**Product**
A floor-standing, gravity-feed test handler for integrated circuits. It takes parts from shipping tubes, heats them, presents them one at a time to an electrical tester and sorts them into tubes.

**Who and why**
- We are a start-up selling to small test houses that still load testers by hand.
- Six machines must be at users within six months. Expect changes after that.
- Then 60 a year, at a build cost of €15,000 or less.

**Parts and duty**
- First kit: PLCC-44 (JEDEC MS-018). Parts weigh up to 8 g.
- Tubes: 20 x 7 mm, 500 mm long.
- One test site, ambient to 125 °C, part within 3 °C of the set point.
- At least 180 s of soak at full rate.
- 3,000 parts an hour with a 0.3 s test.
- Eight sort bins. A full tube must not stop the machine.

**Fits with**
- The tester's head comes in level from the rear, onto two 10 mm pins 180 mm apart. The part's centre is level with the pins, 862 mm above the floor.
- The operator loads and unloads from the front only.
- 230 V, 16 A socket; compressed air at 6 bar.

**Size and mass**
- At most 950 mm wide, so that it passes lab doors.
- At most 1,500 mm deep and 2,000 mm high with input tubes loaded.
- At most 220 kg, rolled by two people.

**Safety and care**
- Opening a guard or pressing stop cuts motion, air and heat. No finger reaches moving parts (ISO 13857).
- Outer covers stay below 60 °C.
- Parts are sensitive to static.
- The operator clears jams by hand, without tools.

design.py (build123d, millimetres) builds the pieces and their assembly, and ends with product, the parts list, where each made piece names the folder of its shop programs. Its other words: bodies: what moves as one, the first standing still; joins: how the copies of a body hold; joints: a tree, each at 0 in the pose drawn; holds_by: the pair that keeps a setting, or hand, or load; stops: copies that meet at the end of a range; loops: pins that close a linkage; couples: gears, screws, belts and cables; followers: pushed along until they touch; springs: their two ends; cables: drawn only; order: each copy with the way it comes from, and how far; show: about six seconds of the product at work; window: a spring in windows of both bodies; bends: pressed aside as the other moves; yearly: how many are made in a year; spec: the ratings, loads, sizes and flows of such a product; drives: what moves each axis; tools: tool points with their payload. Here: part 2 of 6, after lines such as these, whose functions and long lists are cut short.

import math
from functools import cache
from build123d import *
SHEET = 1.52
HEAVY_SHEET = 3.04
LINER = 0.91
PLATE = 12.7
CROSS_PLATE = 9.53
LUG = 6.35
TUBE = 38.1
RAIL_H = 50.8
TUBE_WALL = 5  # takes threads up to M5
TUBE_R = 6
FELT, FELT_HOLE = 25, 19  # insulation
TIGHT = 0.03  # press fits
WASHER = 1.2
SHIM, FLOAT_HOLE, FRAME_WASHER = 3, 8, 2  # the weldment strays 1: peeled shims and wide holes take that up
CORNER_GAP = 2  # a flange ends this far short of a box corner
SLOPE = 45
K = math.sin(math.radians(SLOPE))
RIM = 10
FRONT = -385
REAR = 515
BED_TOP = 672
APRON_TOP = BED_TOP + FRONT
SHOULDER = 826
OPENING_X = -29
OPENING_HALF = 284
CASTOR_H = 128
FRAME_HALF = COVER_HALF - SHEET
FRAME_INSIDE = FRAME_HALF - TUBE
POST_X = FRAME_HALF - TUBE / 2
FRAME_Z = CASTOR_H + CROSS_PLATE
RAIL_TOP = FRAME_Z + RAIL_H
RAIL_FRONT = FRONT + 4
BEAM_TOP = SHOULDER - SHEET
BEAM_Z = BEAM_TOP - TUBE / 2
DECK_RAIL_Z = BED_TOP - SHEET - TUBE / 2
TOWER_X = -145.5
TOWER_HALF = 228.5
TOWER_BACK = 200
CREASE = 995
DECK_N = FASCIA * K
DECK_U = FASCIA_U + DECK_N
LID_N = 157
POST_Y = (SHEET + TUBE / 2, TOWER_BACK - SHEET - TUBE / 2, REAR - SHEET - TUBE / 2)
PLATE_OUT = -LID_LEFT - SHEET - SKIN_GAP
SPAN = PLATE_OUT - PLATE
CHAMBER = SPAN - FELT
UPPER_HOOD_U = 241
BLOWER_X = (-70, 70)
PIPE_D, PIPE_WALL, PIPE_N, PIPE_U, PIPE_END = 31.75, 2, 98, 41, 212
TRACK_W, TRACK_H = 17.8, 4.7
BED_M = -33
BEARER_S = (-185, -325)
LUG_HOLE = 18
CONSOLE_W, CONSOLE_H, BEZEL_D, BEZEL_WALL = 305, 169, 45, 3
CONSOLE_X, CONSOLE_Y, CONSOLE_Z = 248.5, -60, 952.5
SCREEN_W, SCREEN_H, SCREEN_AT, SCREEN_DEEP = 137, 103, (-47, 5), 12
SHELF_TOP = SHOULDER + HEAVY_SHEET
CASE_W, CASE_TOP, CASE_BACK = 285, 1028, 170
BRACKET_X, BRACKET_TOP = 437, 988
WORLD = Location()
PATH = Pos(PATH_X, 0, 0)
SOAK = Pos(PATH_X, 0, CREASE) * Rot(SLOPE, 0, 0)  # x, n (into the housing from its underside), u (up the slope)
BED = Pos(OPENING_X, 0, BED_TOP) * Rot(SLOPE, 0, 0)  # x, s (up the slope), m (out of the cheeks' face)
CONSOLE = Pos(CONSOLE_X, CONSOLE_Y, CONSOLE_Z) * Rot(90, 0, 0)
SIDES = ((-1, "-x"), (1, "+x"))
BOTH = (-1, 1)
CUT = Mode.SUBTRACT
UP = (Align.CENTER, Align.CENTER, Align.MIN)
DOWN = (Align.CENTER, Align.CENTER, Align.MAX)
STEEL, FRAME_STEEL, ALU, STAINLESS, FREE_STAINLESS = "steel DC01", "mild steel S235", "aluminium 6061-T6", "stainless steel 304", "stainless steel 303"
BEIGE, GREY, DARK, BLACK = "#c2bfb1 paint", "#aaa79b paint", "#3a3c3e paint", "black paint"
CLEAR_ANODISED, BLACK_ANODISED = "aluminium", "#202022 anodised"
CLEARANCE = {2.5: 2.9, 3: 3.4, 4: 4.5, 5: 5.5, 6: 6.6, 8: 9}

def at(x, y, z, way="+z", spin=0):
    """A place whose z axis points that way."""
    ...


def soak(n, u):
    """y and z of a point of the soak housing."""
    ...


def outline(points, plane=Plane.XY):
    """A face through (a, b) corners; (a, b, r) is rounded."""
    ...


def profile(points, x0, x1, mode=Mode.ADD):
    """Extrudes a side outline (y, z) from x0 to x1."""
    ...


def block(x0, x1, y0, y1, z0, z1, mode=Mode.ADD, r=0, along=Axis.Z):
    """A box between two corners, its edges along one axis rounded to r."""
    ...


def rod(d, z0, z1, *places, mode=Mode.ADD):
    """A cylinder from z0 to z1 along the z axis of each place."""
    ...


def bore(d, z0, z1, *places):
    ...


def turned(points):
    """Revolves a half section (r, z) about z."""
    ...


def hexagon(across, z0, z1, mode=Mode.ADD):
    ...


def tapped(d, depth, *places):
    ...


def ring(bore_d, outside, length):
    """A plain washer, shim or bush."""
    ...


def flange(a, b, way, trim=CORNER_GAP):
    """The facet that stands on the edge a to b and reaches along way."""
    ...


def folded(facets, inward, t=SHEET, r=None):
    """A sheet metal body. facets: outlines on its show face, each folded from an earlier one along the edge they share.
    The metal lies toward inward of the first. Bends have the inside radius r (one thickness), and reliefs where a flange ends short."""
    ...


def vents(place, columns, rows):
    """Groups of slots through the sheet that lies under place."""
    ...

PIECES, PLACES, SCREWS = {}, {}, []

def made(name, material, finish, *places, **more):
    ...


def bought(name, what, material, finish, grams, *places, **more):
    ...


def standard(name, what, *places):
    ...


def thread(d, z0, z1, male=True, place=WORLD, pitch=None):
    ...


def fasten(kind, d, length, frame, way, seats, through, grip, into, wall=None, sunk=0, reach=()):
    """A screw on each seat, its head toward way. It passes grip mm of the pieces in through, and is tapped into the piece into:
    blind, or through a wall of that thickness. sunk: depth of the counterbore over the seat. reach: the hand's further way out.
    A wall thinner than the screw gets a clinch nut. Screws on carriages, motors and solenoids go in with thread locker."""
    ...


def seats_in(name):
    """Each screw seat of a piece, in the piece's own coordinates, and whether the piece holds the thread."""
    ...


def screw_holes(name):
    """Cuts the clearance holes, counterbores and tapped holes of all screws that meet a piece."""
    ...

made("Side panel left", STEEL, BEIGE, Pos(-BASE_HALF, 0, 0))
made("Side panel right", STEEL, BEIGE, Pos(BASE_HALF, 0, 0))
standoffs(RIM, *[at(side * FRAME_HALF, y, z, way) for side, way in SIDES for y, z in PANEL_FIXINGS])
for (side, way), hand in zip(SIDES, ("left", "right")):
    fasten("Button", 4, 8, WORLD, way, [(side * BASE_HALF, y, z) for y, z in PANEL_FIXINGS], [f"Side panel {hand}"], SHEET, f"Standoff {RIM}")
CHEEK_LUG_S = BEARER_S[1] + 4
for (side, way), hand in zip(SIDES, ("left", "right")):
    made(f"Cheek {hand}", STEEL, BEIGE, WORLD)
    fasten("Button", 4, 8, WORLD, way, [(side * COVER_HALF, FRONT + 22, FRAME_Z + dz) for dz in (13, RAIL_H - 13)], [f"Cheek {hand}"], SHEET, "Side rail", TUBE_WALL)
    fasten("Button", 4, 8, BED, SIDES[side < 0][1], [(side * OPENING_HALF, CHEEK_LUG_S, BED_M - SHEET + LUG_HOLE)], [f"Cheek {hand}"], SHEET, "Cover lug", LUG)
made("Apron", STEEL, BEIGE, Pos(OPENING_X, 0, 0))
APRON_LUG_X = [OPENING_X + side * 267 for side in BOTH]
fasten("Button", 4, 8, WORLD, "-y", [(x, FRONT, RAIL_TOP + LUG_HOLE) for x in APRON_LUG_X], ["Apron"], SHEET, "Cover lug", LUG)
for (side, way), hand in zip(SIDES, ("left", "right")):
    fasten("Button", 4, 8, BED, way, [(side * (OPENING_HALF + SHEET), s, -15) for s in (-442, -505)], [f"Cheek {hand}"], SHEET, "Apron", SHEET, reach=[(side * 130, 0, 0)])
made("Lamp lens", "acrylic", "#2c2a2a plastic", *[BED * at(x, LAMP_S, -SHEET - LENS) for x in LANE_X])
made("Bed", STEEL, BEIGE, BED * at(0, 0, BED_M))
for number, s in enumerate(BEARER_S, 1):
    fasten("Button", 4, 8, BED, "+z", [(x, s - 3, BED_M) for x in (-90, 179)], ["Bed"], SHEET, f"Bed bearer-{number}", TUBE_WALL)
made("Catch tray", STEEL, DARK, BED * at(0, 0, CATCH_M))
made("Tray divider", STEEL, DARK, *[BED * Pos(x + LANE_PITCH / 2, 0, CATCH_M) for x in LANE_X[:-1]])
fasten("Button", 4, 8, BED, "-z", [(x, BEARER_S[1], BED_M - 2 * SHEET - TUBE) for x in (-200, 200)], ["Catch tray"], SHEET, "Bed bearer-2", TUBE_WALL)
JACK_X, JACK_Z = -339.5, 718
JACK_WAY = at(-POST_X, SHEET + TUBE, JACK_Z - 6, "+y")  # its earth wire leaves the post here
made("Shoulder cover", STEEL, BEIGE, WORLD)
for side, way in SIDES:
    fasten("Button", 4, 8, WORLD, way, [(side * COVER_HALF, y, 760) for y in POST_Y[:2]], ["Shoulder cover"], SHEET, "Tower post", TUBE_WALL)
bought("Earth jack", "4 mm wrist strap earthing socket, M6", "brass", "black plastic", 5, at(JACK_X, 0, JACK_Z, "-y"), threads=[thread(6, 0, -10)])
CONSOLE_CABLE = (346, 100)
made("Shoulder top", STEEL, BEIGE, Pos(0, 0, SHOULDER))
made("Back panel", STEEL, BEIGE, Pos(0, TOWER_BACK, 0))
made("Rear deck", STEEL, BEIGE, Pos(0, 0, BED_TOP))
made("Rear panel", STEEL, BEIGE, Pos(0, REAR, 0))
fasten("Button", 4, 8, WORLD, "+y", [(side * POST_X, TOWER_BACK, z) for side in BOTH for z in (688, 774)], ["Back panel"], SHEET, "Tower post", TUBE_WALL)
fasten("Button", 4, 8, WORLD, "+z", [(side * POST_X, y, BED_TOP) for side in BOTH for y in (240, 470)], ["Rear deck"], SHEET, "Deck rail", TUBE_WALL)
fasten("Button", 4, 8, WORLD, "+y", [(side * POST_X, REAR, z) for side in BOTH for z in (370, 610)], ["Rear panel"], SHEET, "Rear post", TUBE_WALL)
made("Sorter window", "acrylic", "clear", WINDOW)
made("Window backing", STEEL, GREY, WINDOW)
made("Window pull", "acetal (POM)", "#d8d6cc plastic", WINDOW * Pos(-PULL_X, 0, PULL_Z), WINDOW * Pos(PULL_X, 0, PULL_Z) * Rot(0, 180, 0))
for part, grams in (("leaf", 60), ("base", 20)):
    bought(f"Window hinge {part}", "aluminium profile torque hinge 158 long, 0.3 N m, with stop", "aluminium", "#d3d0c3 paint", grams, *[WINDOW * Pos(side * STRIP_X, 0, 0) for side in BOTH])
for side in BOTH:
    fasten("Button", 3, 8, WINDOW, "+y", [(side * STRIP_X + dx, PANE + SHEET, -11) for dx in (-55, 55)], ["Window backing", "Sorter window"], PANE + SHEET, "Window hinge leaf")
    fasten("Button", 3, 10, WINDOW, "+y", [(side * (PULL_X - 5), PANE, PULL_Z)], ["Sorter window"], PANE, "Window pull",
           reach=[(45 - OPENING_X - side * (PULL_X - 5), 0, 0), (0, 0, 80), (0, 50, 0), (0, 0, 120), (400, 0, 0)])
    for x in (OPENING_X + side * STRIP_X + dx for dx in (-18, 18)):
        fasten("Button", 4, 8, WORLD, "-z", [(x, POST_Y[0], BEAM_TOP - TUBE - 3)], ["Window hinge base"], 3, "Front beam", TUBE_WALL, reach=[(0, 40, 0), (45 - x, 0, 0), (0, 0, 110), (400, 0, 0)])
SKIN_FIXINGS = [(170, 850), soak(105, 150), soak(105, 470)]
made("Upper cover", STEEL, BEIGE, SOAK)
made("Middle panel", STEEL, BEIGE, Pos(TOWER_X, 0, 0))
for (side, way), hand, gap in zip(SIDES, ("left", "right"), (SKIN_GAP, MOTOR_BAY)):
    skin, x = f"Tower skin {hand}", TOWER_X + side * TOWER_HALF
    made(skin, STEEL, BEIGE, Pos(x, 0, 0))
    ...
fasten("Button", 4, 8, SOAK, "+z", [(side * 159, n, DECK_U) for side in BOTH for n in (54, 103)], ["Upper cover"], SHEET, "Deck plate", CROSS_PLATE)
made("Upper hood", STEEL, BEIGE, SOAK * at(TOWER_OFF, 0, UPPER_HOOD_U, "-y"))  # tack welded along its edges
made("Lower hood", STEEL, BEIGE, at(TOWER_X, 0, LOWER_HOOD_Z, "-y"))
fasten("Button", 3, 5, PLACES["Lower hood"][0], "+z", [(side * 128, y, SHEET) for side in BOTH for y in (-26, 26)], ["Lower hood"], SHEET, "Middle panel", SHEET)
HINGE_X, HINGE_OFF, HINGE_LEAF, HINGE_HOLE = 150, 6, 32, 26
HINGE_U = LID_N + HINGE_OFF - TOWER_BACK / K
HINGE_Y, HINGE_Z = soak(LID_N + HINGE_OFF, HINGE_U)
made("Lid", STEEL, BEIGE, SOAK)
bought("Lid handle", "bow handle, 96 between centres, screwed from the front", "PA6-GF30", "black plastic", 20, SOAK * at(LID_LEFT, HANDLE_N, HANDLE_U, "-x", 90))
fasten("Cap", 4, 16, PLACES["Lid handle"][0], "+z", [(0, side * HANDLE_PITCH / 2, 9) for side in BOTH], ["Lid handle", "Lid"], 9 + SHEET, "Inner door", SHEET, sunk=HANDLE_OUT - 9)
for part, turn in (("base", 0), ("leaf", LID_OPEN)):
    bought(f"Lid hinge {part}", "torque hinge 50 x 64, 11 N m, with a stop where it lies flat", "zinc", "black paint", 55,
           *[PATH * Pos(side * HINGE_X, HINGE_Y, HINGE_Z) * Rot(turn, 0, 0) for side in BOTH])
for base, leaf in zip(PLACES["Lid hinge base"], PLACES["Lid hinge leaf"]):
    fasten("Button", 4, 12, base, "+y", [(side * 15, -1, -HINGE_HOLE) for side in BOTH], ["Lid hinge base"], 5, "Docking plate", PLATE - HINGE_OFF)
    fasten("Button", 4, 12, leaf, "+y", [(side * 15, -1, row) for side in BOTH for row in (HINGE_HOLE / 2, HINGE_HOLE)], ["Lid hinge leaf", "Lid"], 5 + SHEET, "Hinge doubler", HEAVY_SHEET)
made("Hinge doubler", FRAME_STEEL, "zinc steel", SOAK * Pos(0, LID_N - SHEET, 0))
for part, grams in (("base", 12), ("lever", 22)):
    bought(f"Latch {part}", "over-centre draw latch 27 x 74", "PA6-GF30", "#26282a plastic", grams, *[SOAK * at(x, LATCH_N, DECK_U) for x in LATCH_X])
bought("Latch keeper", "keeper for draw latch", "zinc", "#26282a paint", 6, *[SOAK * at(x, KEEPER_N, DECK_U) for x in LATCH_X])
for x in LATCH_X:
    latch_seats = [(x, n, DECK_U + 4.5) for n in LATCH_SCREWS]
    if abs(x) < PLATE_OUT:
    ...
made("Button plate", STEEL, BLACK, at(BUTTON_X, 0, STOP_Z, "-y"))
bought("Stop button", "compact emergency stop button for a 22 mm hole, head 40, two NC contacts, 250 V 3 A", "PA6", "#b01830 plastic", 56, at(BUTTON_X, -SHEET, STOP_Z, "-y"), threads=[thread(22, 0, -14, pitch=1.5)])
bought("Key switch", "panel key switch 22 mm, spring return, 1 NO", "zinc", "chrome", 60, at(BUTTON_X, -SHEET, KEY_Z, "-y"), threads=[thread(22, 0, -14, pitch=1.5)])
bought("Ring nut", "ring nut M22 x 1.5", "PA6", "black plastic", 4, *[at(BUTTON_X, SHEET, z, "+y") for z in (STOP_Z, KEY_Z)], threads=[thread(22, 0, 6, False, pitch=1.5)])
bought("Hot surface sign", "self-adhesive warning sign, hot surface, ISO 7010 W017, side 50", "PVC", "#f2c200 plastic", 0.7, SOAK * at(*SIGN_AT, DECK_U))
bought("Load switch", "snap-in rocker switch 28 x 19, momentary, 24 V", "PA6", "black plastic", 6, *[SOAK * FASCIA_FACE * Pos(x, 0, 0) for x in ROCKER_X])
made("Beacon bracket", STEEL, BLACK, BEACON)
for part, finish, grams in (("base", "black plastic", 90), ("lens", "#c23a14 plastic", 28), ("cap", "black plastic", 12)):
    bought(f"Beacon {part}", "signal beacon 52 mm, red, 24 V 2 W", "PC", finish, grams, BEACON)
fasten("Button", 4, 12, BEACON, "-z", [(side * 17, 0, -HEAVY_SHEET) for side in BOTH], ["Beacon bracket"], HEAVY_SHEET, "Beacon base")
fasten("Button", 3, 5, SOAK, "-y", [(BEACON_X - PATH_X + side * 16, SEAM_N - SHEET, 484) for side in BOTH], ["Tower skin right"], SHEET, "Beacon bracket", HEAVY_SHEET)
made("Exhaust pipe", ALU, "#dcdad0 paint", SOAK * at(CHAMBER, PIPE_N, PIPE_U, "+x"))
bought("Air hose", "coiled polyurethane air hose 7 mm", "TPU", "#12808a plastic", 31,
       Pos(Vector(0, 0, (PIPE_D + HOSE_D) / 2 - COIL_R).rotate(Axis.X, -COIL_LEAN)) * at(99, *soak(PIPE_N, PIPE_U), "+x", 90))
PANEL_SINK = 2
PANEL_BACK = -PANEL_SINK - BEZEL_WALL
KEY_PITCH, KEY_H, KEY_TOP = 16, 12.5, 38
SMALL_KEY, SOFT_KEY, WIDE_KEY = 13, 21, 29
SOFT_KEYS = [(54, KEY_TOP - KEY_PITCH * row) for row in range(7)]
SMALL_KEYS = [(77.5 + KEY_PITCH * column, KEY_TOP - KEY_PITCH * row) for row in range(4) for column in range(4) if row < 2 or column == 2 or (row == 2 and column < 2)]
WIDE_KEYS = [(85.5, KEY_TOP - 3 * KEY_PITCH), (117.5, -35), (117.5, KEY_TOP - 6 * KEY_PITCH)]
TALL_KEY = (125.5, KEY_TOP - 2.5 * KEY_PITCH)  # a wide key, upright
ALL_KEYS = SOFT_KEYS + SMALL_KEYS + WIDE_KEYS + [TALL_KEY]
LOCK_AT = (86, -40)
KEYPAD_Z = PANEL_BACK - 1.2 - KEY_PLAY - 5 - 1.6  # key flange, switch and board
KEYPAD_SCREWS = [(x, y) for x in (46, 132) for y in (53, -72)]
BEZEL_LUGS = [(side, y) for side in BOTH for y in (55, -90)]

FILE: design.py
def make_console_bezel():
    low, high = -116.5, 94.5  # the rim behind the lower and upper bevels

    def shell(inset, mode):
        half, face = CONSOLE_W / 2 - inset, CONSOLE_H / 2 - inset
        stations = ((-face, face, -inset), (-face, face, -8 - inset / 2), *[(low + 1.3 * inset, high - inset, land - BEZEL_D) for land in (1.5, 0)])
        loft([outline([(-half, y0, 6 - inset), (half, y0, 6 - inset), (half, y1, 6 - inset), (-half, y1, 6 - inset)], Plane.XY.offset(z)) for y0, y1, z in stations], ruled=True, mode=mode)

    def funnel(grow, mode):
        x, y, w, h = *SCREEN_AT, SCREEN_W / 2 + grow, SCREEN_H / 2 + grow
        stations = ((x - w - 12, x + w + 9, y - h - 17, y + h + 10, -PANEL_SINK), *[(x - w, x + w, y - h, y + h, land - SCREEN_DEEP) for land in (1.2, 0)])
        loft([outline([(x0, y0, 3), (x1, y0, 3), (x1, y1, 3), (x0, y1, 3)], Plane.XY.offset(z)) for x0, x1, y0, y1, z in stations], ruled=True, mode=mode)

    with BuildPart() as bezel:
        shell(0, Mode.ADD)
        shell(BEZEL_WALL, CUT)
        block(-145, 145, -79, 79, PANEL_BACK, -1, r=4)
        block(-141, 141, -75, 75, -PANEL_SINK, 1, CUT, r=3)
        funnel(4, Mode.ADD)
        funnel(0, CUT)
        with BuildSketch():
            for width, spots in ((SMALL_KEY, SMALL_KEYS), (SOFT_KEY, SOFT_KEYS), (WIDE_KEY, WIDE_KEYS)):
                with Locations(*spots):
                    Rectangle(width + 0.7, KEY_H + 0.7)
            with Locations(TALL_KEY):
                Rectangle(KEY_H + 0.7, WIDE_KEY + 0.7)
            with Locations(LOCK_AT):
                Circle(6.2)
        extrude(amount=PANEL_BACK, mode=CUT)
        rod(8.5, KEYPAD_Z + 1.6, PANEL_BACK, *[at(x, y, 0) for x, y in KEYPAD_SCREWS])
        inserts = [at(x, y, KEYPAD_Z + 1.6, "-z") for x, y in KEYPAD_SCREWS]
        for side, y in BEZEL_LUGS:  # lugs that reach into the case
            x, root = side * (CASE_W / 2 - SHEET), (-1 - PANEL_SINK if y > 0 else -28)
            block(x - side * 8, side * (CONSOLE_W / 2 - 1), y + 4, y + 14, -BEZEL_D + 0.5, root)
            block(x - side * 8, x, y + 4, y + 14, -BEZEL_D - 14, -BEZEL_D + 1)
            inserts.append(at(x, y + 9, -BEZEL_D - 8, SIDES[side > 0][1]))
        bore(4, -6, 0, *inserts)
    return bezel.part


def key_cap(width):
    with BuildPart() as key:
        with BuildSketch():
            RectangleRounded(width, KEY_H, 1)
        extrude(amount=8)
        chamfer(key.edges().group_by(Axis.Z)[-1], 0.8)
        Box(width + 2.4, KEY_H + 2.4, 1.2, align=DOWN)
    return key.part


def make_small_key():
    return key_cap(SMALL_KEY)


def make_soft_key():
    return key_cap(SOFT_KEY)


def make_wide_key():
    return key_cap(WIDE_KEY)


def make_insert():
    with BuildPart() as insert:
        turned([(1.5, -4), (2, -4), (2, 0), (1.5, 0)])
    return insert.part


made("Console bezel", "PETG", GREY, CONSOLE)
for name, spots in (("Small key", SMALL_KEYS), ("Soft key", SOFT_KEYS), ("Wide key", WIDE_KEYS)):
    made(name, "resin", "#e6e3d6 plastic", *[CONSOLE * at(x, y, PANEL_BACK) for x, y in spots])
PLACES["Wide key"].append(CONSOLE * at(*TALL_KEY, PANEL_BACK, spin=90))
standard("Insert", "INSERT M3x4", *[CONSOLE * at(x, y, KEYPAD_Z + 1.6, "-z") for x, y in KEYPAD_SCREWS],
         *[CONSOLE * at(side * (CASE_W / 2 - SHEET), y + 9, -BEZEL_D - 8, SIDES[side > 0][1]) for side, y in BEZEL_LUGS])
fasten("Button", 3, 6, CONSOLE, "-z", [(x, y, KEYPAD_Z) for x, y in KEYPAD_SCREWS], ["Keypad board"], 1.6, "Insert")
for side, y in BEZEL_LUGS:
    fasten("Button", 3, 6, CONSOLE, SIDES[side > 0][1], [(side * CASE_W / 2, y + 9, -BEZEL_D - 8)], ["Console case"], SHEET, "Insert")


def make_keypad_board():
    with BuildPart() as board:
        block(38, 138, -75.5, 58, 0, 1.6, r=2)
        bore(19, -1, 2, at(*LOCK_AT, 0))
        screw_holes("Keypad board")
    return board.part


def make_key_contact():
    with BuildPart() as switch:
        Box(6, 6, 3.5, align=UP)
        rod(3.5, 0, 5)
    return switch.part


def make_console_lock():
    with BuildPart() as lock:
        turned([(0, -26), (6, -26), (6, 0), (8.5, 0), (8.5, 4, 1.5), (0, 4)])
        profile([(-3, 4), (3, 4), (3, 9), (9, 12, 2), (9, 26, 5), (-9, 26, 5), (-9, 12, 2), (-3, 9)], -1.2, 1.2)  # its key
    return lock.part


def make_lock_nut():
    with BuildPart() as nut:
        hexagon(15, 0, 3)
        bore(12, 0, 3)
    return nut.part


made("Keypad board", "FR4", "green", CONSOLE * at(0, 0, KEYPAD_Z))
bought("Key contact", "surface-mount push switch 6 x 6 x 5, 1.6 N, 12 V 50 mA", "PA6", "black plastic", 0.2, *[CONSOLE * at(x, y, KEYPAD_Z + 1.6) for x, y in ALL_KEYS])
bought("Console lock", "miniature key switch M12 with key", "zinc", "nickel", 22, CONSOLE * at(*LOCK_AT, -PANEL_SINK), threads=[thread(12, 0, -12, pitch=1)])
bought("Lock nut", "panel nut M12 x 1", "brass", "steel", 2, CONSOLE * at(*LOCK_AT, PANEL_BACK, "-z"), threads=[thread(12, 0, 3, False, pitch=1)])


def make_console_case():
    half, front, foot = CASE_W / 2, CONSOLE_Y + BEZEL_D, SHELF_TOP + SHEET
    top = [(-half, front, CASE_TOP), (half, front, CASE_TOP), (half, CASE_BACK, CASE_TOP), (-half, CASE_BACK, CASE_TOP)]
    facets = [top, flange(top[2], top[3], (0, 0, SHELF_TOP + 1 - CASE_TOP), 0)]
    for side in BOTH:
        x, back = side * half, CASE_BACK - CORNER_GAP
        facets += [flange((x, front, CASE_TOP), (x, back, CASE_TOP), (0, 0, foot - CASE_TOP), 0), flange((x, 6, foot), (x, back, foot), (side * 16, 0, 0), 0)]
    with BuildPart() as case:
        folded(facets, (0, 0, -1))
        vents(at(0, CASE_BACK, 980, "+y"), 5, 4)
        screw_holes("Console case")
    return case.part


def make_console_bracket():
    left, front, back = TOWER_X + TOWER_HALF + 5, 0, 192
    with BuildPart() as bracket:
        folded([[(left, front + 7, SHOULDER), (BRACKET_X, front + 7, SHOULDER), (BRACKET_X, back, SHOULDER), (left, back, SHOULDER)],
                [(BRACKET_X, front, SHOULDER), (BRACKET_X, back, SHOULDER), (BRACKET_X, back, SHOULDER + 30), (BRACKET_X, 30, BRACKET_TOP), (BRACKET_X, front, BRACKET_TOP)],
                flange((BRACKET_X, front, SHOULDER + 8), (BRACKET_X, front, BRACKET_TOP), (CONSOLE_X + CASE_W / 2 + 3 - BRACKET_X, 0, 0), 0)], (0, 0, 1), HEAVY_SHEET)
        bore(24, -1, 4, at(*CONSOLE_CABLE, SHOULDER))
        screw_holes("Console bracket")
    return bracket.part


def make_monitor_tube():
    w, h = SCREEN_W / 2 + 7, SCREEN_H / 2 + 7
    with BuildPart() as tube:
        loft([outline([(-a, -b, 9), (a, -b, 9), (a, b, 9), (-a, b, 9)], Plane.XY.offset(z)) for a, b, z in ((w, h, 0), (w, h, -45), (20, 20, -125))], ruled=True)
        rod(22, -195, -125)
    return tube.part


def make_monitor_chassis():
    floor, under = SHELF_TOP - CONSOLE_Z - SCREEN_AT[1], -SCREEN_H / 2 - 7
    with BuildPart() as chassis:
        block(-70, 70, floor, floor + 2, -200, -38)
        block(-55, 55, floor, under, -43, -38)
        block(-48, 48, floor, floor + 30, -190, -70)  # deflection and video circuits
        screw_holes("Monitor chassis")
    return chassis.part


made("Console case", STEEL, GREY, Pos(CONSOLE_X, 0, 0))
made("Console bracket", STEEL, BEIGE, WORLD)
for part, material, finish, grams in (("tube", "glass", "#161c1a plastic", 1300), ("chassis", "zinc steel", "zinc steel", 1100)):
    bought(f"Monitor {part}", "open-frame 7 inch monitor, 12 V 15 W", material, finish, grams, CONSOLE * at(*SCREEN_AT, -SCREEN_DEEP - 0.5))
fasten("Button", 3, 5, WORLD, "+z", [(CONSOLE_X + SCREEN_AT[0] + side * 62, y, SHELF_TOP + 2) for side in BOTH for y in (80, 140)], ["Monitor chassis"], 2, "Console bracket", HEAVY_SHEET)
fasten("Button", 3, 5, WORLD, "+z", [(CONSOLE_X + side * (CASE_W / 2 + 10), y, SHELF_TOP + SHEET) for side in BOTH for y in (60, 140)], ["Console case"], SHEET, "Console bracket", HEAVY_SHEET)
for y, beam in zip(POST_Y, ("Front beam", "Rear beam")):
    fasten("Button", 5, 10, WORLD, "+z", [(x, y, SHELF_TOP) for x in (120, 310)], ["Console bracket", "Shoulder top"], HEAVY_SHEET + SHEET, beam, TUBE_WALL)

# ================================================================ welded frame
def tube_section(h):
    with BuildSketch() as section:
        RectangleRounded(TUBE, h, TUBE_R)
        RectangleRounded(TUBE - 2 * TUBE_WALL, h - 2 * TUBE_WALL, TUBE_R - TUBE_WALL, mode=CUT)
    return section.sketch


BEARER_M = BED_M - SHEET - TUBE / 2
FRONT_POST_TOP = APRON_TOP - 2
TUBES = {  # length and depth
    "Side rail": (REAR - SHEET - RAIL_FRONT, RAIL_H), "Cross rail": (2 * FRAME_INSIDE, RAIL_H),
    "Front post": (FRONT_POST_TOP - RAIL_TOP, TUBE), "Tower post": (BEAM_TOP - TUBE - RAIL_TOP, TUBE), "Rear post": (DECK_RAIL_Z - TUBE / 2 - RAIL_TOP, TUBE),
    "Front beam": (2 * FRAME_HALF - 4, TUBE), "Rear beam": (2 * FRAME_HALF - 4, TUBE), "Tower tie": (POST_Y[1] - POST_Y[0] - TUBE, TUBE),
    "Deck rail": (POST_Y[2] - POST_Y[1] - 3, TUBE), "Deck tie": (2 * FRAME_INSIDE, TUBE), "Bed bearer": (2 * FRAME_INSIDE, TUBE),
    "Slope rail": ((SHEET - RAIL_FRONT - TUBE) / K, TUBE)}


def make_frame_tube(name):
    length, depth = TUBES[name]
    mitre = SLOPE if name == "Slope rail" else 0
    with BuildPart() as tube:
        extrude(tube_section(depth), amount=length / 2 + depth, both=True)
        for end, keep in ((-1, Keep.TOP), (1, Keep.BOTTOM)):
            split(bisect_by=Plane(Pos(0, 0, end * length / 2) * Rot(-mitre, 0, 0)), keep=keep)
        bore(3.4, TUBE / 2 - TUBE_WALL - 1, TUBE, at(0, 0, length / 2 - 36, "+x"))  # vent for welding
        if name == "Tower post":
            bore(6, -TUBE_WALL - 0.1, 1, PLACES[name][0].inverse() * at(JACK_X, SHEET, JACK_Z, "-y"))
            bore(7, -TUBE_WALL - 0.1, 1, PLACES[name][0].inverse() * JACK_WAY)
        for place in PLACES[name]:
            seats = [place.inverse() * seat for seat in PLACES[f"Standoff {RIM}"]]
            for seat in seats:
                if abs(seat.position.X) < TUBE and abs(seat.position.Y) < 1 and abs(seat.position.Z) < length / 2:
                    bore(4, -TUBE_WALL - 0.1, 1, seat)
        screw_holes(name)
    return tube.part


def frame_tube(name, *places):
    made(name, FRAME_STEEL, DARK, *places)


def standing(name, ys):
    frame_tube(name, *[Pos(side * POST_X, y, RAIL_TOP + TUBES[name][0] / 2) for y in ys for side in BOTH])


RAIL_Z = FRAME_Z + RAIL_H / 2
CROSS_Y = (FRONT + SHEET + TUBE / 2, POST_Y[0], POST_Y[2])
SLOPE_RAIL_Y = (SHEET + RAIL_FRONT + TUBE) / 2
frame_tube("Side rail", *[at(side * POST_X, (REAR - SHEET + RAIL_FRONT) / 2, RAIL_Z, "+y") for side in BOTH])
frame_tube("Cross rail", *[at(0, y, RAIL_Z, "+x", 90) for y in CROSS_Y])
standing("Front post", [RAIL_FRONT + TUBE / 2])
standing("Tower post", POST_Y[:2])
standing("Rear post", POST_Y[2:])
frame_tube("Front beam", at(0, POST_Y[0], BEAM_Z, "+x"))
frame_tube("Rear beam", at(0, POST_Y[1], BEAM_Z, "+x"))
frame_tube("Tower tie", *[PATH * at(side * (SPAN - TUBE / 2) - SHIM * (side > 0), TOWER_BACK / 2, BEAM_Z, "+y", 90) for side in BOTH])
frame_tube("Deck rail", *[at(side * POST_X, (POST_Y[1] + POST_Y[2] + TUBE - 3) / 2, DECK_RAIL_Z, "+y") for side in BOTH])
frame_tube("Deck tie", at(0, POST_Y[2] - 3, DECK_RAIL_Z, "+x"))
frame_tube("Slope rail", *[Pos(side * POST_X, SLOPE_RAIL_Y, BED_TOP + SLOPE_RAIL_Y + BEARER_M / K) * Rot(-SLOPE, 0, 0) for side in BOTH])
frame_tube("Bed bearer", *[BED * at(-OPENING_X, s, BEARER_M, "+x") for s in BEARER_S])


def make_cover_lug():
    with BuildPart() as lug:
        block(-12, 12, -LUG_HOLE, 10, -LUG, 0, r=1)
        screw_holes("Cover lug")
    return lug.part


def make_castor_pad():
    with BuildPart() as pad:
        block(-50, 50, -45, 45, 0, CROSS_PLATE, r=4)
        screw_holes("Castor pad")
    return pad.part


WHEEL_D, CASTOR_TRAIL = 100, 38
CASTORS = [(-318, -328, 8), (318, -328, 65), (-318, 462, -90), (318, 462, -90)]  # x, y, swivel
WHEEL_AT = at(-CASTOR_TRAIL, 0, WHEEL_D / 2 - CASTOR_H, "+y")
BRAKE_RIVET = at(-14, 0, -25, "+y")


def make_castor_plate():
    with BuildPart() as plate:
        block(-50, 50, -42.5, 42.5, -3, 0, r=8)
        turned([(0, -3), (32, -3), (32, -13, 3), (0, -13)])
        screw_holes("Castor plate")
    return plate.part


def make_castor_fork():
    axle = WHEEL_D / 2 - CASTOR_H
    with BuildPart() as fork:
        turned([(0, -13.1), (33, -13.1, 2), (33, -20, 2), (0, -20)])
        leg = [(22, -18), (-24, -18), (-CASTOR_TRAIL - 18, axle - 13, 11), (-CASTOR_TRAIL + 12, axle - 13, 11), (22, -40, 15)]
        for y in (-24.5, 22):
            extrude(outline(leg, Plane.XZ.offset(y)), amount=2.5, dir=(0, -1, 0))
        block(19.5, 22, -24.5, 24.5, -34, -18)
        rod(10, -24.5, 24.5, WHEEL_AT)
        rod(5, -24.5, 24.5, BRAKE_RIVET)
        for side in BOTH:
            rod(16, -3, 3, WHEEL_AT * Pos(0, 0, side * 27.5))
    return fork.part


def make_castor_brake():
    """The tread pedal of the front pair."""
    with BuildPart() as pedal:
        side = [(-14, -23.5), (-62, -23.5, 4), (-76, -5, 6), (-98, -3), (-98, -5.5), (-77.5, -7.5, 4), (-63.5, -26, 6), (-14, -26)]
        extrude(outline(side, Plane.XZ), amount=18, both=True)
        rod(9, -21.8, 21.8, BRAKE_RIVET)
        bore(5 - TIGHT, -22, 22, BRAKE_RIVET)
    return pedal.part


def make_castor_wheel():
    half = [(5.05, 21.8), (12, 21.8), (14, 7), (36, 7), (38, 16), (WHEEL_D / 2, 16, 7)]
    with BuildPart() as wheel:
        turned(half + [(p[0], -p[1], *p[2:]) for p in half[::-1]])
    return wheel.part


made("Cover lug", FRAME_STEEL, DARK, *[at(x, FRONT + SHEET, RAIL_TOP + LUG_HOLE, "-y") for x in APRON_LUG_X],
     *[BED * at(side * (OPENING_HALF + SHEET), CHEEK_LUG_S, BED_M - SHEET + LUG_HOLE, SIDES[side < 0][1], -side * 90) for side in BOTH])
made("Castor pad", FRAME_STEEL, DARK, *[Pos(x, y, CASTOR_H) for x, y, _ in CASTORS])
CASTOR = "swivel castor with 100 x 85 plate and conductive polyurethane wheel 100 x 32, 150 kg"
bought("Castor plate", CASTOR, "zinc steel", "zinc steel", 295, *PLACES["Castor pad"])
bought("Castor fork", CASTOR, "zinc steel", "zinc steel", 304, *[at(x, y, CASTOR_H, spin=turn) for x, y, turn in CASTORS])
bought("Castor wheel", CASTOR, "TPU", "#4a4e4c rubber", 208, *[fork * WHEEL_AT for fork in PLACES["Castor fork"]])
bought("Castor brake", CASTOR, "zinc steel", "blackened steel", 76, *PLACES["Castor fork"][:2])
for pad, fork in zip(PLACES["Castor pad"], PLACES["Castor fork"]):
    for seat in [(x, y, -3) for x in (-40, 40) for y in (-30, 30)]:
        abreast = Plane(fork).y_dir
        fasten("Button", 8, 12, pad, "-z", [seat], ["Castor plate"], 3, "Castor pad", CROSS_PLATE, reach=[tuple(abreast * math.copysign(30, abreast.dot(Vector(seat)))), (0, 0, -100)])

# ================================================================ bought drive parts
NEMA = {17: dict(side=42.3, holes=31, pilot=22, shaft=5), 23: dict(side=56.4, holes=47.14, pilot=38.1, shaft=8)}
SOLENOID_OUT, SOLENOID_STROKE = 13, 4  # the plunger's shoulder before the mounting face, switched off
BELT_LEVEL = 15.5  # belt or cable before a NEMA 17's face
MOTOR_OFF, IDLER_OFF, IDLER_LEVEL = 35, 12.5, 8
INDEX_BELT = dict(d=12.22, thick=0.63, width=6)  # 2 mm pitch, 20 teeth
SORT_BELT = dict(d=27.89, thick=1.18, width=9)  # HTD 3M, 30 teeth
DRUM_D, CABLE_D = 18.2, 0.8
CLAMP_PITCH, CLAMP_L = 15, 36
TAKE_UP = 2  # a motor or idler slides this far each way to tension its belt
STUD_L = 9
PIN_D = 5


def stepper(size, length, name):
    half, pilot, shaft = NEMA[size]["side"] / 2, NEMA[size]["pilot"], NEMA[size]["shaft"]
    with BuildPart() as motor:
        Box(2 * half, 2 * half, length, align=DOWN)
        chamfer(motor.edges().filter_by(Axis.Z), 3)
        rod(pilot, 0, 1.6)
        if size == 23:
            for x in BOTH:
                for y in BOTH:
                    block(x * 18.5, x * 40, y * 18.5, y * 40, -length, -5, CUT, r=4)
            rod(38, -length - 16, -length)  # encoder
        bore(shaft + 0.1, 8 - length, 2)
        screw_holes(name)
    return motor.part


def stepper_shaft(size, reach):
    d = NEMA[size]["shaft"]
    with BuildPart() as shaft:
        rod(d, -30, reach)
        chamfer(shaft.edges().group_by(Axis.Z)[-1], 0.4)
        block(d / 2 - 0.5, d, -d, d, 5, reach, CUT)
    return shaft.part


def make_index_motor():
    return stepper(17, 40, "Index motor")


def make_index_motor_shaft():
    return stepper_shaft(17, 24)


def make_shuttle_motor():
    return stepper(17, 48, "Shuttle motor")


def make_shuttle_motor_shaft():
    return stepper_shaft(17, 24)


def make_tilt_motor():
    return stepper(17, 40, "Tilt motor")


def make_tilt_motor_shaft():
    return stepper_shaft(17, 12)


def make_sort_motor():
    return stepper(23, 56, "Sort motor")


def make_sort_motor_shaft():
    return stepper_shaft(23, 21)


def motor(name, what, grams, place):
    bought(name, what, "steel", "black paint", grams, place)
    bought(f"{name} shaft", what, "steel", "steel", 8, place)


def bolt_square(size, z):
    return [(x * NEMA[size]["holes"] / 2, y * NEMA[size]["holes"] / 2, z) for x in BOTH for y in BOTH]


def toothed_pulley(belt, teeth, hub_d, hub, shaft):
    r, top = belt["d"] / 2, hub + belt["width"] + 3
    with BuildPart() as pulley:
        turned([(shaft / 2, 0), (hub_d / 2, 0), (hub_d / 2, hub), (r + 2, hub), (r + 2, hub + 1), (r, hub + 1), (r, top - 1), (r + 2, top - 1), (r + 2, top), (shaft / 2, top)])
        with BuildSketch(Plane.XY.offset(hub + 1)):
            with PolarLocations(r - 0.2, teeth, 180 / teeth):
                Circle(1.8 * r / teeth)
        extrude(amount=belt["width"] + 1, mode=CUT)
        bore(3, 0, hub_d, at(0, 0, hub / 2, "+x"))
    return pulley.part


def make_index_pulley():
    return toothed_pulley(INDEX_BELT, 20, 16, 7, 5)


def make_sort_pulley():
    return toothed_pulley(SORT_BELT, 30, 20, 8, 8)


def make_set_screw():
    with BuildPart() as screw:
        turned([(0, -5), (1, -5), (1.5, -4.5), (1.5, 0), (0, 0)])
        hexagon(1.5, -2, 0, CUT)
    return screw.part


def idler_stud(level, width):
    low, high = level - width / 2 - 1.6, level + width / 2 + 1.6
    with BuildPart() as stud:
        turned([(0, -STUD_L), (2.5, -STUD_L), (2.5, 0), (4.5, 0), (4.5, low), (2.5, low), (2.5, high), (4.5, high), (4.5, high + 3), (0, high + 3)])
        hexagon(3, high + 1, high + 3, CUT)
    return stud.part


def idler_wheel(d, width):
    half = [(2.55, width / 2 + 1.5), (d / 2 + 1, width / 2 + 1.5), (d / 2 + 1, width / 2 + 0.5), (d / 2, width / 2 + 0.5)]
    with BuildPart() as wheel:
        turned(half + [(r, -z) for r, z in half[::-1]])
    return wheel.part


def make_index_idler_stud():
    return idler_stud(IDLER_LEVEL, INDEX_BELT["width"])


def make_index_idler():
    return idler_wheel(INDEX_BELT["d"], INDEX_BELT["width"])


def make_shuttle_idler_stud():
    return idler_stud(IDLER_LEVEL, 2)


def make_shuttle_idler():
    return idler_wheel(DRUM_D, 2)


def make_sort_idler_stud():
    return idler_stud(SORT_LEVEL - HEAVY_SHEET, SORT_BELT["width"])


def make_sort_idler():
    return idler_wheel(SORT_BELT["d"], SORT_BELT["width"])


def idler(name, what, place, level):
    bought(f"{name} stud", what, "steel", "steel", 6, place, threads=[thread(5, 0, -STUD_L)])
    bought(name, what, "aluminium", "aluminium", 10, place * Pos(0, 0, level))


def belt_loop(d, thick, width, span):
    """Lies on a pulley at the origin and an idler span to its left. It is an open length whose ends meet under the clamp."""
    with BuildPart() as belt:
        with BuildSketch():
            with Locations((-span / 2, 0)):
                SlotCenterToCenter(span, d + 2 * thick)
                SlotCenterToCenter(span, d, mode=CUT)
        extrude(amount=width / 2, both=True)
    return belt.part


TOWER_BELT_SPAN = 2 * PLATE_OUT + MOTOR_OFF + IDLER_OFF


def make_index_belt():
    return belt_loop(**INDEX_BELT, span=TOWER_BELT_SPAN)


def make_shuttle_cable():
    return belt_loop(DRUM_D, CABLE_D, CABLE_D, TOWER_BELT_SPAN)


def make_sort_belt():
    return belt_loop(**SORT_BELT, span=SORT_MOTOR_X - SORT_IDLER_X)


def make_belt_clamp():
    with BuildPart() as clamp:
        block(-10, 10, -11.5, 11.5, 0, HEAVY_SHEET, r=2)
        bore(CLEARANCE[3], 0, HEAVY_SHEET, *[Pos(0, side * CLAMP_PITCH / 2, 0) for side in BOTH])
    return clamp.part


def toothed_clamp(pitch, name):
    """Its grooves take the teeth of both ends of a belt, six or more of each."""
    with BuildPart() as clamp:
        block(-CLAMP_L / 2, CLAMP_L / 2, -11.5, 11.5, 0, HEAVY_SHEET)
        bore(0.66 * pitch, -12, 12, *[at((i + 0.5) * pitch - CLAMP_L / 2, 0, 0.07 * pitch, "+y") for i in range(CLAMP_L // pitch)])
        screw_holes(name)
    return clamp.part


def make_index_belt_clamp():
    return toothed_clamp(2, "Index belt clamp")


def make_sort_belt_clamp():
    return toothed_clamp(3, "Sort belt clamp")


def clamp_screws(name, xs, thick, carrier, wall):
    fasten("Cap", 3, 10, PLACES[name][0], "+z", [(x, side * CLAMP_PITCH / 2, HEAVY_SHEET) for x in xs for side in BOTH], [name], HEAVY_SHEET + thick, carrier, wall)


def take_up_slots(d, *spots):
    with BuildSketch() as slots:
        with Locations(*[spot[:2] for spot in spots]):
            SlotCenterToCenter(2 * TAKE_UP, d)
    extrude(slots.sketch, amount=HEAVY_SHEET, mode=CUT)


def make_motor_bracket():
    face = [(-MOTOR_OFF, -22, HEAVY_SHEET), (23, -22, HEAVY_SHEET), (23, 22, HEAVY_SHEET), (-MOTOR_OFF, 22, HEAVY_SHEET)]
    with BuildPart() as bracket:
        folded([face, flange(face[3], face[0], (0, 0, -38), 0)], (0, 0, -1), HEAVY_SHEET)
        take_up_slots(NEMA[17]["pilot"] + 0.4, (0, 0))
        take_up_slots(CLEARANCE[3] + 0.1, *bolt_square(17, 0))
        screw_holes("Motor bracket")
    return bracket.part


IDLER_BAR = 19.05


def make_idler_block():
    with BuildPart() as bar:
        block(IDLER_OFF - IDLER_BAR, IDLER_OFF, -20, 20, -IDLER_BAR, 0)
        tapped(5, STUD_L + 2, WORLD)
        screw_holes("Idler block")
    return bar.part


TENSION_PLAY, TENSION_GUIDE = 1, 16  # hot, the rope grows 1 and the block follows by half of that
TENSION_SPRING = dict(wire=0.7, outer=6, active_coils=8, free_length=19, fitted_length=13)  # 12 N each, and so in each run of the rope
TENSION_GUIDES = [at(IDLER_OFF, side * 12, -12.5, "-x") for side in BOTH]
TENSION_SEATS = [at(IDLER_OFF, side * 8.5, -5, "-x") for side in BOTH]


def make_tension_block():
    """Carries the rope's idler; it slides on two shoulder screws, and two springs push it off the side plate."""
    with BuildPart() as bar:
        block(IDLER_OFF - TENSION_PLAY - IDLER_BAR, IDLER_OFF - TENSION_PLAY, -20, 20, -IDLER_BAR, 0)
        tapped(5, STUD_L + 2, WORLD)
        bore(5.1, 0, 2 * IDLER_BAR, *TENSION_GUIDES)
        bore(9.5, TENSION_GUIDE - TENSION_PLAY, 2 * IDLER_BAR, *TENSION_GUIDES)
        bore(TENSION_SPRING["outer"] + 0.4, 0, TENSION_SPRING["fitted_length"], *TENSION_SEATS)
    return bar.part


def coil_spring(wire, outer, fitted_length, **_):
    return ring(outer - 2 * wire, outer, fitted_length)


def make_tension_spring():
    return coil_spring(**TENSION_SPRING)


def make_shoulder_screw():
    with BuildPart() as screw:
        turned([(0, -8), (1.6, -8), (2, -7.6), (2, 0), (2.5, 0), (2.5, TENSION_GUIDE), (4.5, TENSION_GUIDE), (4.5, TENSION_GUIDE + 4, 0.4), (0, TENSION_GUIDE + 4)])
        hexagon(2.5, TENSION_GUIDE + 1.5, TENSION_GUIDE + 4, CUT)
    return screw.part

def tower_drive(name, line):
    """Motor bracket on the right side plate, and the idler's place by the left one; line: the middle of the belt, z along the shafts."""
    drive, far = line * Pos(PLATE_OUT + MOTOR_OFF, 0, -BELT_LEVEL), line * Pos(-PLATE_OUT - IDLER_OFF, 0, -IDLER_LEVEL)
    PLACES["Motor bracket"].append(drive)
    fasten("Cap", 3, 6, drive, "+z", bolt_square(17, HEAVY_SHEET), ["Motor bracket"], HEAVY_SHEET, f"{name} motor")
    fasten("Cap", 4, 12, drive, "+x", [(HEAVY_SHEET - MOTOR_OFF, side * 13, -24) for side in BOTH], ["Motor bracket"], HEAVY_SHEET, "Tower plate right", PLATE)
    standard("Set screw", "ISO4026 M3x5", drive * at(7, 0, 7.5, "+x"))
    return drive, far


made("Motor bracket", STEEL, "zinc steel")


def make_solenoid():
    with BuildPart() as case:
        turned([(1.5, -26), (9.5, -26, 1), (9.5, 0), (5, 0), (5, 8), (2.05, 8), (2.05, -20), (1.5, -20)])
    return case.part


def make_solenoid_plunger():
    with BuildPart() as plunger:
        turned([(0, SOLENOID_STROKE - 20), (2, SOLENOID_STROKE - 20), (2, SOLENOID_OUT), (1.5, SOLENOID_OUT), (1.5, SOLENOID_OUT + 4.5), (0, SOLENOID_OUT + 4.5)])
        hexagon(2, SOLENOID_STROKE - 20, SOLENOID_STROKE - 17, CUT)  # a key through the case's back screws its stud home
    return plunger.part


def stop_pin(length, tip):
    with BuildPart() as pin:
        turned([(0, 0), (PIN_D / 2, 0), (PIN_D / 2, length - tip - 1.25), (1.25, length - tip), (1.25, length - 0.3), (0.95, length), (0, length)])
        tapped(3, 5.5, at(0, 0, 0, "-z"))
    return pin.part


def guide_rod(d, length, name):
    with BuildPart() as shaft:
        Cylinder(d / 2, length)
        chamfer(shaft.edges().filter_by(GeomType.CIRCLE), 0.5)
        screw_holes(name)
    return shaft.part


def make_index_rod():
    return guide_rod(10, 2 * PLATE_OUT, "Index rod")


def make_yoke_rod():
    return guide_rod(8, 2 * PLATE_OUT, "Yoke rod")


def make_sort_rod():
    return guide_rod(12, 2 * (SORTER_HALF + PLATE), "Sort rod")


def make_rod_washer():
    with BuildPart() as washer:
        turned([(2.65, 0), (7.5, 0), (7.5, WASHER), (2.65, WASHER)])
    return washer.part


BUSHES = {10: (19, 29), 12: (21, 30)}  # outside, length


def make_ball_bush(d):
    outside, length = BUSHES[d][0] - 0.02, BUSHES[d][1]  # h6 in H7, bedded in retaining compound
    with BuildPart() as bush:
        turned([(d / 2, -length / 2), (outside / 2, -length / 2, 0.5), (outside / 2, length / 2, 0.5), (d / 2, length / 2)])
    return bush.part


def make_bumper(d):
    with BuildPart() as bumper:
        turned([(d / 2, -3), (d / 2 + 6.5, -3, 1), (d / 2 + 6.5, 3, 1), (d / 2, 3)])
    return bumper.part


STOP_COLLARS = {8: (18, 9), 10: (24, 9), 12: (28, 11)}  # outside, width


def make_stop_collar(d):
    """Drawn without its slit and screw"""
    return ring(d, *STOP_COLLARS[d])


def rods(name, d, half, stops, *places):
    """Hardened rods through both plates, a washer and screw at each end, and bumpers on the first.
    A clamp collar backs each bumper that has no plate behind it."""
    bought(name, f"hardened ground shaft {d} h6 x {2 * half:.0f}, ends tapped M5", "steel", "chrome", round(0.0123 * d * d * half), *places)
    bought(f"Bumper {d}", f"silicone rubber stop collar, clip-on, for {d} mm shaft", "silicone", "black rubber", 2, *[places[0] * Pos(0, 0, z) for z in stops])
    outside, width = STOP_COLLARS[d]
    bought(f"Stop collar {d}", f"clamp shaft collar {d} x {outside} x {width}", "steel", "blackened steel", round(0.0058 * (outside**2 - d**2) * width),
           *[places[0] * at(0, 0, z + side * 3, way) for z, (side, way) in zip(stops, ((-1, "-z"), (1, "+z"))) if half - PLATE - abs(z) > width])
    for number, place in enumerate(places, 1):
        for side, way in ((-1, "-z"), (1, "+z")):
            PLACES["Rod washer"].append(place * at(0, 0, side * half, way))
            fasten("Button", 5, 10, place, way, [(0, 0, side * (half + WASHER))], ["Rod washer"], WASHER, f"{name}-{number}")


def bolt_to_frame(frame, way, seats, plate, tube, shimmed, reach=()):
    """Screws through a plate's wide holes. The left plates are the datum; the right ones stand on shims that are peeled to the gap."""
    for seat in seats:
        PLACES["Frame washer"].append(frame * at(*seat, way))
        PLACES["Frame shim"] += [frame * at(*seat, way) * Pos(0, 0, -PLATE - SHIM)] * shimmed
        fasten("Cap", 5, 20 + 5 * shimmed, frame * at(*seat, way), "+z", [(0, 0, FRAME_WASHER)], ["Frame washer", plate, *["Frame shim"] * shimmed],
               FRAME_WASHER + PLATE + SHIM * shimmed, tube, TUBE_WALL, reach=reach)


def make_frame_washer():
    return ring(5.3, 15, FRAME_WASHER)


def make_frame_shim():
    return ring(5.5, 22, SHIM)


def float_holes(name):
    bore(FLOAT_HOLE, -FRAME_WASHER - PLATE, 0, *[seat for seat, screw, _ in seats_in(name) if "Frame washer" in screw["through"]])


FLEX_D, FLEX_PITCH = 1.5, 15  # flat cable: thickness, and its clamp's screws


def make_flex_clamp():
    with BuildPart() as clamp:
        block(-4, 4, -11, 11, 0, 4, r=2)
        block(-4, 4, -4.5, 4.5, 0, FLEX_D, CUT)
        screw_holes("Flex clamp")
    return clamp.part


def flex_clamp(place, sheet):
    PLACES["Flex clamp"].append(place)
    fasten("Button", 3, 8, place, "+z", [(0, side * FLEX_PITCH / 2, 4) for side in BOTH], ["Flex clamp"], 4, sheet, SHEET)


bought("Rod washer", "large washer ISO 7093 M5", "zinc steel", "zinc steel", 1.5)
bought("Frame washer", "thick washer DIN 7349 M5", "zinc steel", "zinc steel", 2.4)
bought("Frame shim", "laminated shim washer 5.5 x 22 x 3, peels in steps of 0.05", "stainless steel", "stainless steel", 8)
bought("Flex clamp", "flat cable clamp 22 x 8, two M3 screws", "PA6", "black plastic", 0.7)

# ================================================================ tower structure
FLOOR_N = 80  # floor of the loader and soak tracks
TOP_N = FLOOR_N + TRACK_H
SLOPE_TOP = 3 + CROSS_PLATE
LINER_N = SLOPE_TOP + FELT
PLATE_N, FELT_N = 124, 126  # top edges
DECK_FACE = DECK_U - SHEET
DECK_BACK = DECK_FACE - CROSS_PLATE
WALL_U = 338  # upper end of the hot chamber
FLOOR_U = -100  # lower end of its floor
SITE_Y, SITE_Z = 125, 862
AXIS_N = FLOOR_N + TRACK_H / 2
AXIS_U = AXIS_N - SITE_Y / K
AXIS_Z = soak(AXIS_N, AXIS_U)[1]
AXIS = PATH * Pos(0, SITE_Y, AXIS_Z)
ACTUATOR_BACK = 75
ACTUATOR_Y = ACTUATOR_BACK - CROSS_PLATE
DOCK_Y = TOWER_BACK - PLATE
INDEX_N, INDEX_U, INDEX_RODS, INDEX_DROP = 55, 414, 32, 29.5
YOKE_ROD, YOKE_SEAT, YOKE_BACK, CABLE_DROP = 30, 8.02, 22, 37
CABLE_Y, CABLE_Z = SITE_Y + YOKE_BACK + CABLE_D / 2, AXIS_Z - CABLE_DROP - (DRUM_D + CABLE_D) / 2
HOME_SPOTS = [(SITE_Y + 17, AXIS_Z - 20), soak(72, INDEX_U)]
HOT_WAYS = [soak(54, 95), (135, 900)]  # leads of heaters and sensors
ROD_SPOTS = [soak(INDEX_N, INDEX_U + side * INDEX_RODS) for side in BOTH]
SHUTTLE_HALF = 22
SOAK_END, MOUTH_U = INDEX_U - SHUTTLE_HALF - 1.6, INDEX_U + SHUTTLE_HALF + 1
GAP_U = (SOAK_END + 0.8, MOUTH_U - 0.5)
GAP_BEAMS = [soak(AXIS_N, u) for u in GAP_U]  # light runs along both ends of the input carriage: it counts the parts, and sees one that lies across a gap
INDEX_WAY, LOADER_WAY = (108, 402), (32, 470)  # n and u of the holes for leads


def across(spots):
    return [at(0, y, z, "+x") for y, z in spots]


def chamber_ways(side, x0, x1, least=0):
    """Openings that the felt and the liner of one side share."""
    bore(18, x0, x1, *across([(SITE_Y, AXIS_Z)]))
    bore(max(10, least), x0, x1, *across([(SITE_Y, AXIS_Z + YOKE_ROD)] + HOME_SPOTS[:side < 0]))
    bore(9, x0, x1, *across([(CABLE_Y, CABLE_Z + way * (DRUM_D + CABLE_D) / 2) for way in BOTH]))
    if side > 0:
        bore(PIPE_D + 0.5, x0, x1, *across([soak(PIPE_N, PIPE_U)]))
        bore(20, x0, x1, *across(HOT_WAYS))


def tower_plate(side, name):
    half, tongue = PLATE / 2, BEAM_TOP - 36
    edge = [(6, BEAM_TOP), (46, BEAM_TOP, 6), (46, tongue, 4), (154, tongue, 4), (154, BEAM_TOP, 6), (DOCK_Y, BEAM_TOP), (DOCK_Y, CREASE + PLATE_N / K - DOCK_Y),
            soak(PLATE_N, DECK_BACK), soak(DECK_N, DECK_BACK), soak(SLOPE_TOP, DECK_BACK + SLOPE_TOP - DECK_N), (6, CREASE + SLOPE_TOP / K - 6, 6)]
    with BuildPart() as plate:
        profile(edge, -half, half)
        bore(22.02, -half, half, *across([(SITE_Y, AXIS_Z)]))  # 6900 bearing, G7: bonded on the left, free to slide on the right
        bore(YOKE_SEAT, -half, half, *across([(SITE_Y, AXIS_Z + YOKE_ROD)]))
        bore(10, -half, half, *across(ROD_SPOTS))
        bore(24, -half, half, *across([(CABLE_Y, CABLE_Z)]))
        bore(18, -half, half, *across([soak(INDEX_N - INDEX_DROP, INDEX_U)]))
        bore(4, -half, half, *across(SKIN_FIXINGS + GAP_BEAMS))
        if side > 0:
            bore(PIPE_D + 0.25, -half, half, *across([soak(PIPE_N, PIPE_U)]))
            bore(20, -half, half, *across([*HOT_WAYS, soak(*INDEX_WAY), soak(*LOADER_WAY)]))
            block(-half, half, 20, 56, 845, 935, CUT, r=10, along=Axis.X)
        else:
            bore(8, -half, half, *across(HOME_SPOTS))
            bore(4, -half, half, *across([tuple(place.position)[1:] for place in PLACES["Shoulder screw"]]))
        screw_holes(name)
        float_holes(name)
    return plate.part


def make_tower_plate_left():
    return tower_plate(-1, "Tower plate left")


def make_tower_plate_right():
    return tower_plate(1, "Tower plate right")


def make_slope_plate():
    """The main plate under the soak chamber."""
    edge = [(SPAN - 1, -76, 3), (SPAN - 1, 14, 3.5), (PLATE_OUT, 14), (PLATE_OUT, 452, 3)]
    with BuildPart() as plate:
        extrude(outline(edge + [(-p[0], *p[1:]) for p in edge[::-1]], Plane.XZ), amount=CROSS_PLATE, dir=(0, -1, 0))
        bore(12, -CROSS_PLATE, 0, *[at(x, 0, UPPER_HOOD_U, "+y") for x in BLOWER_X])
        screw_holes("Slope plate")
    return plate.part


DOCK_PINS = [at(side * 90, 0, 0, "+y") for side in BOTH]
CONTACTOR_HALF = 22


def make_docking_plate():
    with BuildPart() as plate:
        block(-PLATE_OUT, PLATE_OUT, 0, PLATE, SHOULDER + 0.5 - SITE_Z, HINGE_Z - 14 - SITE_Z, r=2, along=Axis.Y)
        block(-PLATE_OUT, PLATE_OUT, PLATE - HINGE_OFF, PLATE, HINGE_Z - HINGE_LEAF - 1 - SITE_Z, HINGE_Z - SITE_Z, CUT)  # the hinges lie sunk
        block(-CONTACTOR_HALF - 1.5, CONTACTOR_HALF + 1.5, 0, PLATE, -CONTACTOR_HALF - 1.5, CONTACTOR_HALF + 1.5, CUT, r=4, along=Axis.Y)
        bore(10 - TIGHT, 0, PLATE, *DOCK_PINS)
        screw_holes("Docking plate")
    return plate.part


def dowel(d, length):
    with BuildPart() as pin:
        Cylinder(d / 2, length, align=UP)
        chamfer(pin.edges().filter_by(GeomType.CIRCLE), d / 12)
    return pin.part


def make_docking_pin():
    return dowel(10, 40)


made("Slope plate", ALU, CLEAR_ANODISED, SOAK * Pos(0, SLOPE_TOP, 0))
made("Docking plate", ALU, CLEAR_ANODISED, PATH * Pos(0, DOCK_Y, SITE_Z))
standard("Docking pin", "ISO2338 10x40", *[PLACES["Docking plate"][0] * pin for pin in DOCK_PINS])
for (side, way), hand in zip(SIDES, ("left", "right")):
    plate, x = f"Tower plate {hand}", side * (SPAN + PLATE / 2)
    made(plate, ALU, CLEAR_ANODISED, PATH * Pos(x, 0, 0))
    bolt_to_frame(PATH, way, [(side * PLATE_OUT, y, BEAM_Z) for y in (62, 100, 138)], plate, "Tower tie", side > 0)
    fasten("Cap", 5, 12, SOAK, "-y", [(x, SLOPE_TOP - 4, u) for u in (40, 200, 350)], ["Slope plate"], 4, plate, sunk=CROSS_PLATE - 4)
    fasten("Cap", 5, 12, SOAK, "+z", [(x, n, DECK_BACK + 4) for n in (66, 116)], ["Deck plate"], 4, plate, sunk=CROSS_PLATE - 4)
    fasten("Cap", 5, 16, PATH, "+y", [(x, DOCK_Y + 7, z) for z in (838, 966)], ["Docking plate"], 7, plate, sunk=PLATE - 7)
    fasten("Cap", 5, 20, PATH, way, [(side * PLATE_OUT, ACTUATOR_Y + CROSS_PLATE / 2, z) for z in (840, 905)], [plate], PLATE, "Actuator plate")

# ---------------------------------------------------------------- hot chamber
REAR_FELT_Y = DOCK_Y - FELT
SITE_LINER_Y = ACTUATOR_BACK + FELT
LINER_SEAM = 941
SOAK_POSTS = [(x, u) for x in (-123, 123) for u in (10, 300)]
SITE_POSTS = [(x, z) for x in (-22, 22) for z in (838, 915)]
FIXED_POSTS, SLIDING_POSTS = SOAK_POSTS[::2], SOAK_POSTS[1::2]  # hot, the soak plate grows 0.9 toward the loader
SPACER_D, SLIDE_D, SLIDE_H = 12.7, 7.5, PLATE + 1.6
SEAL = 4  # squeezed 1
UNDER_N = TOP_N - PLATE
DOOR_N = LID_N - 2 * SHEET - FELT


def side_felt(side):
    edge = [(ACTUATOR_BACK, BEAM_TOP), (DOCK_Y, BEAM_TOP), (DOCK_Y, CREASE + FELT_N / K - DOCK_Y), soak(FELT_N, WALL_U + FELT), soak(SLOPE_TOP, WALL_U + FELT),
            (ACTUATOR_BACK, CREASE + SLOPE_TOP / K - ACTUATOR_BACK)]
    with BuildPart() as felt:
        profile(edge, -FELT / 2, FELT / 2)
        chamber_ways(side, -FELT, FELT, FELT_HOLE)
        bore(26, -FELT, FELT, *across([(CABLE_Y, CABLE_Z)]))
    return felt.part


def make_side_felt_left():
    return side_felt(-1)


def make_side_felt_right():
    return side_felt(1)


def make_floor_felt():
    with BuildPart() as felt:
        block(-CHAMBER, CHAMBER, 0, FELT, FLOOR_U, WALL_U)
        bore(FELT_HOLE, 0, FELT, *[at(x, 0, u, "+y") for x, u in SOAK_POSTS + [(x, UPPER_HOOD_U) for x in BLOWER_X]])
    return felt.part


def make_end_felt():
    with BuildPart() as felt:
        block(-CHAMBER, CHAMBER, SLOPE_TOP, FELT_N, 0, FELT)
        block(-SOAK_HALF - 0.5, SOAK_HALF + 0.5, UNDER_N - 1.5, UNDER_N - 1.5 + FELT_HOLE, 0, FELT, CUT)
    return felt.part


def make_hinge_felt():
    """Closes the chamber between the rear felt and the lid's seal."""
    with BuildPart() as felt:
        block(LINER - CHAMBER, CHAMBER - LINER, -FELT, 0, FLOOR_U - FELT, FLOOR_U)
    return felt.part


def make_front_felt():
    with BuildPart() as felt:
        block(30, CHAMBER, -FELT / 2, FELT / 2, BEAM_TOP + 1, 932)
    return felt.part


def make_rear_felt():
    with BuildPart() as felt:
        block(-CHAMBER, CHAMBER, -FELT, 0, BEAM_TOP - SITE_Z, 984 - SITE_Z)
        block(-CONTACTOR_HALF - 1, CONTACTOR_HALF + 1, -FELT, 0, -CONTACTOR_HALF - 1, CONTACTOR_HALF + 1, CUT)
    return felt.part


def make_sill_felt():
    with BuildPart() as felt:
        Box(CHAMBER - 36, REAR_FELT_Y - SITE_LINER_Y - LINER, FELT, align=UP)
    return felt.part


def make_lid_felt():
    with BuildPart() as felt:
        block(-SPAN, SPAN, 0, FELT, -112, WALL_U + FELT)
        for side in BOTH:  # room for the hinges' nuts
            block(side * (HINGE_X - 22), side * SPAN, 0, FELT, -112, HINGE_U + HINGE_LEAF, CUT)
    return felt.part


def make_soak_liner():
    low, edge = soak(LINER_N, FLOOR_U), REAR_FELT_Y - 0.5
    wall = [low, (low[0] + low[1] - LINER_SEAM, LINER_SEAM), (edge, LINER_SEAM), (edge, CREASE + (FELT_N - 1) / K - edge), soak(FELT_N - 1, WALL_U), soak(LINER_N, WALL_U)]
    with BuildPart() as liner:
        folded([[(-CHAMBER, *low), (CHAMBER, *low), (CHAMBER, *wall[-1]), (-CHAMBER, *wall[-1])], *[[(side * CHAMBER, *p) for p in wall] for side in BOTH]], (0, K, K), LINER)
        for side in BOTH:
            chamber_ways(side, side * CHAMBER - 2, side * CHAMBER + 2)
        bore(10, -2, 2, *[PATH.inverse() * SOAK * at(x, LINER_N, UPPER_HOOD_U, "+y") for x in BLOWER_X])
        screw_holes("Soak liner")
    return liner.part


def make_site_liner():
    face = [(x, SITE_LINER_Y, z) for x, z in ((-CHAMBER, BEAM_TOP + 1), (CHAMBER, BEAM_TOP + 1), (CHAMBER, LINER_SEAM - 1), (-CHAMBER, LINER_SEAM - 1))]
    with BuildPart() as liner:
        folded([face, *[flange(face[i - 1], face[i], (0, REAR_FELT_Y - 0.5 - SITE_LINER_Y, 0), 0) for i in (0, 2)]], (0, 1, 0), LINER)
        for side in BOTH:
            chamber_ways(side, side * CHAMBER - 2, side * CHAMBER + 2)
        block(-10, 10, SITE_LINER_Y - 1, SITE_LINER_Y + 2, SITE_Z - 16, HOLD_Z + 6, CUT, r=4, along=Axis.Y)
        screw_holes("Site liner")
    return liner.part


def spacer(length):
    with BuildPart() as sleeve:
        turned([(CLEARANCE[5] / 2, 0), (SPACER_D / 2 - 0.35, 0), (SPACER_D / 2 - 0.35, length - 0.5), (SPACER_D / 2 - 0.85, length), (CLEARANCE[5] / 2, length)])
    return sleeve.part


def make_wall_spacer():
    return spacer(FELT)


def make_plate_spacer():
    return spacer(UNDER_N - LINER_N - LINER)
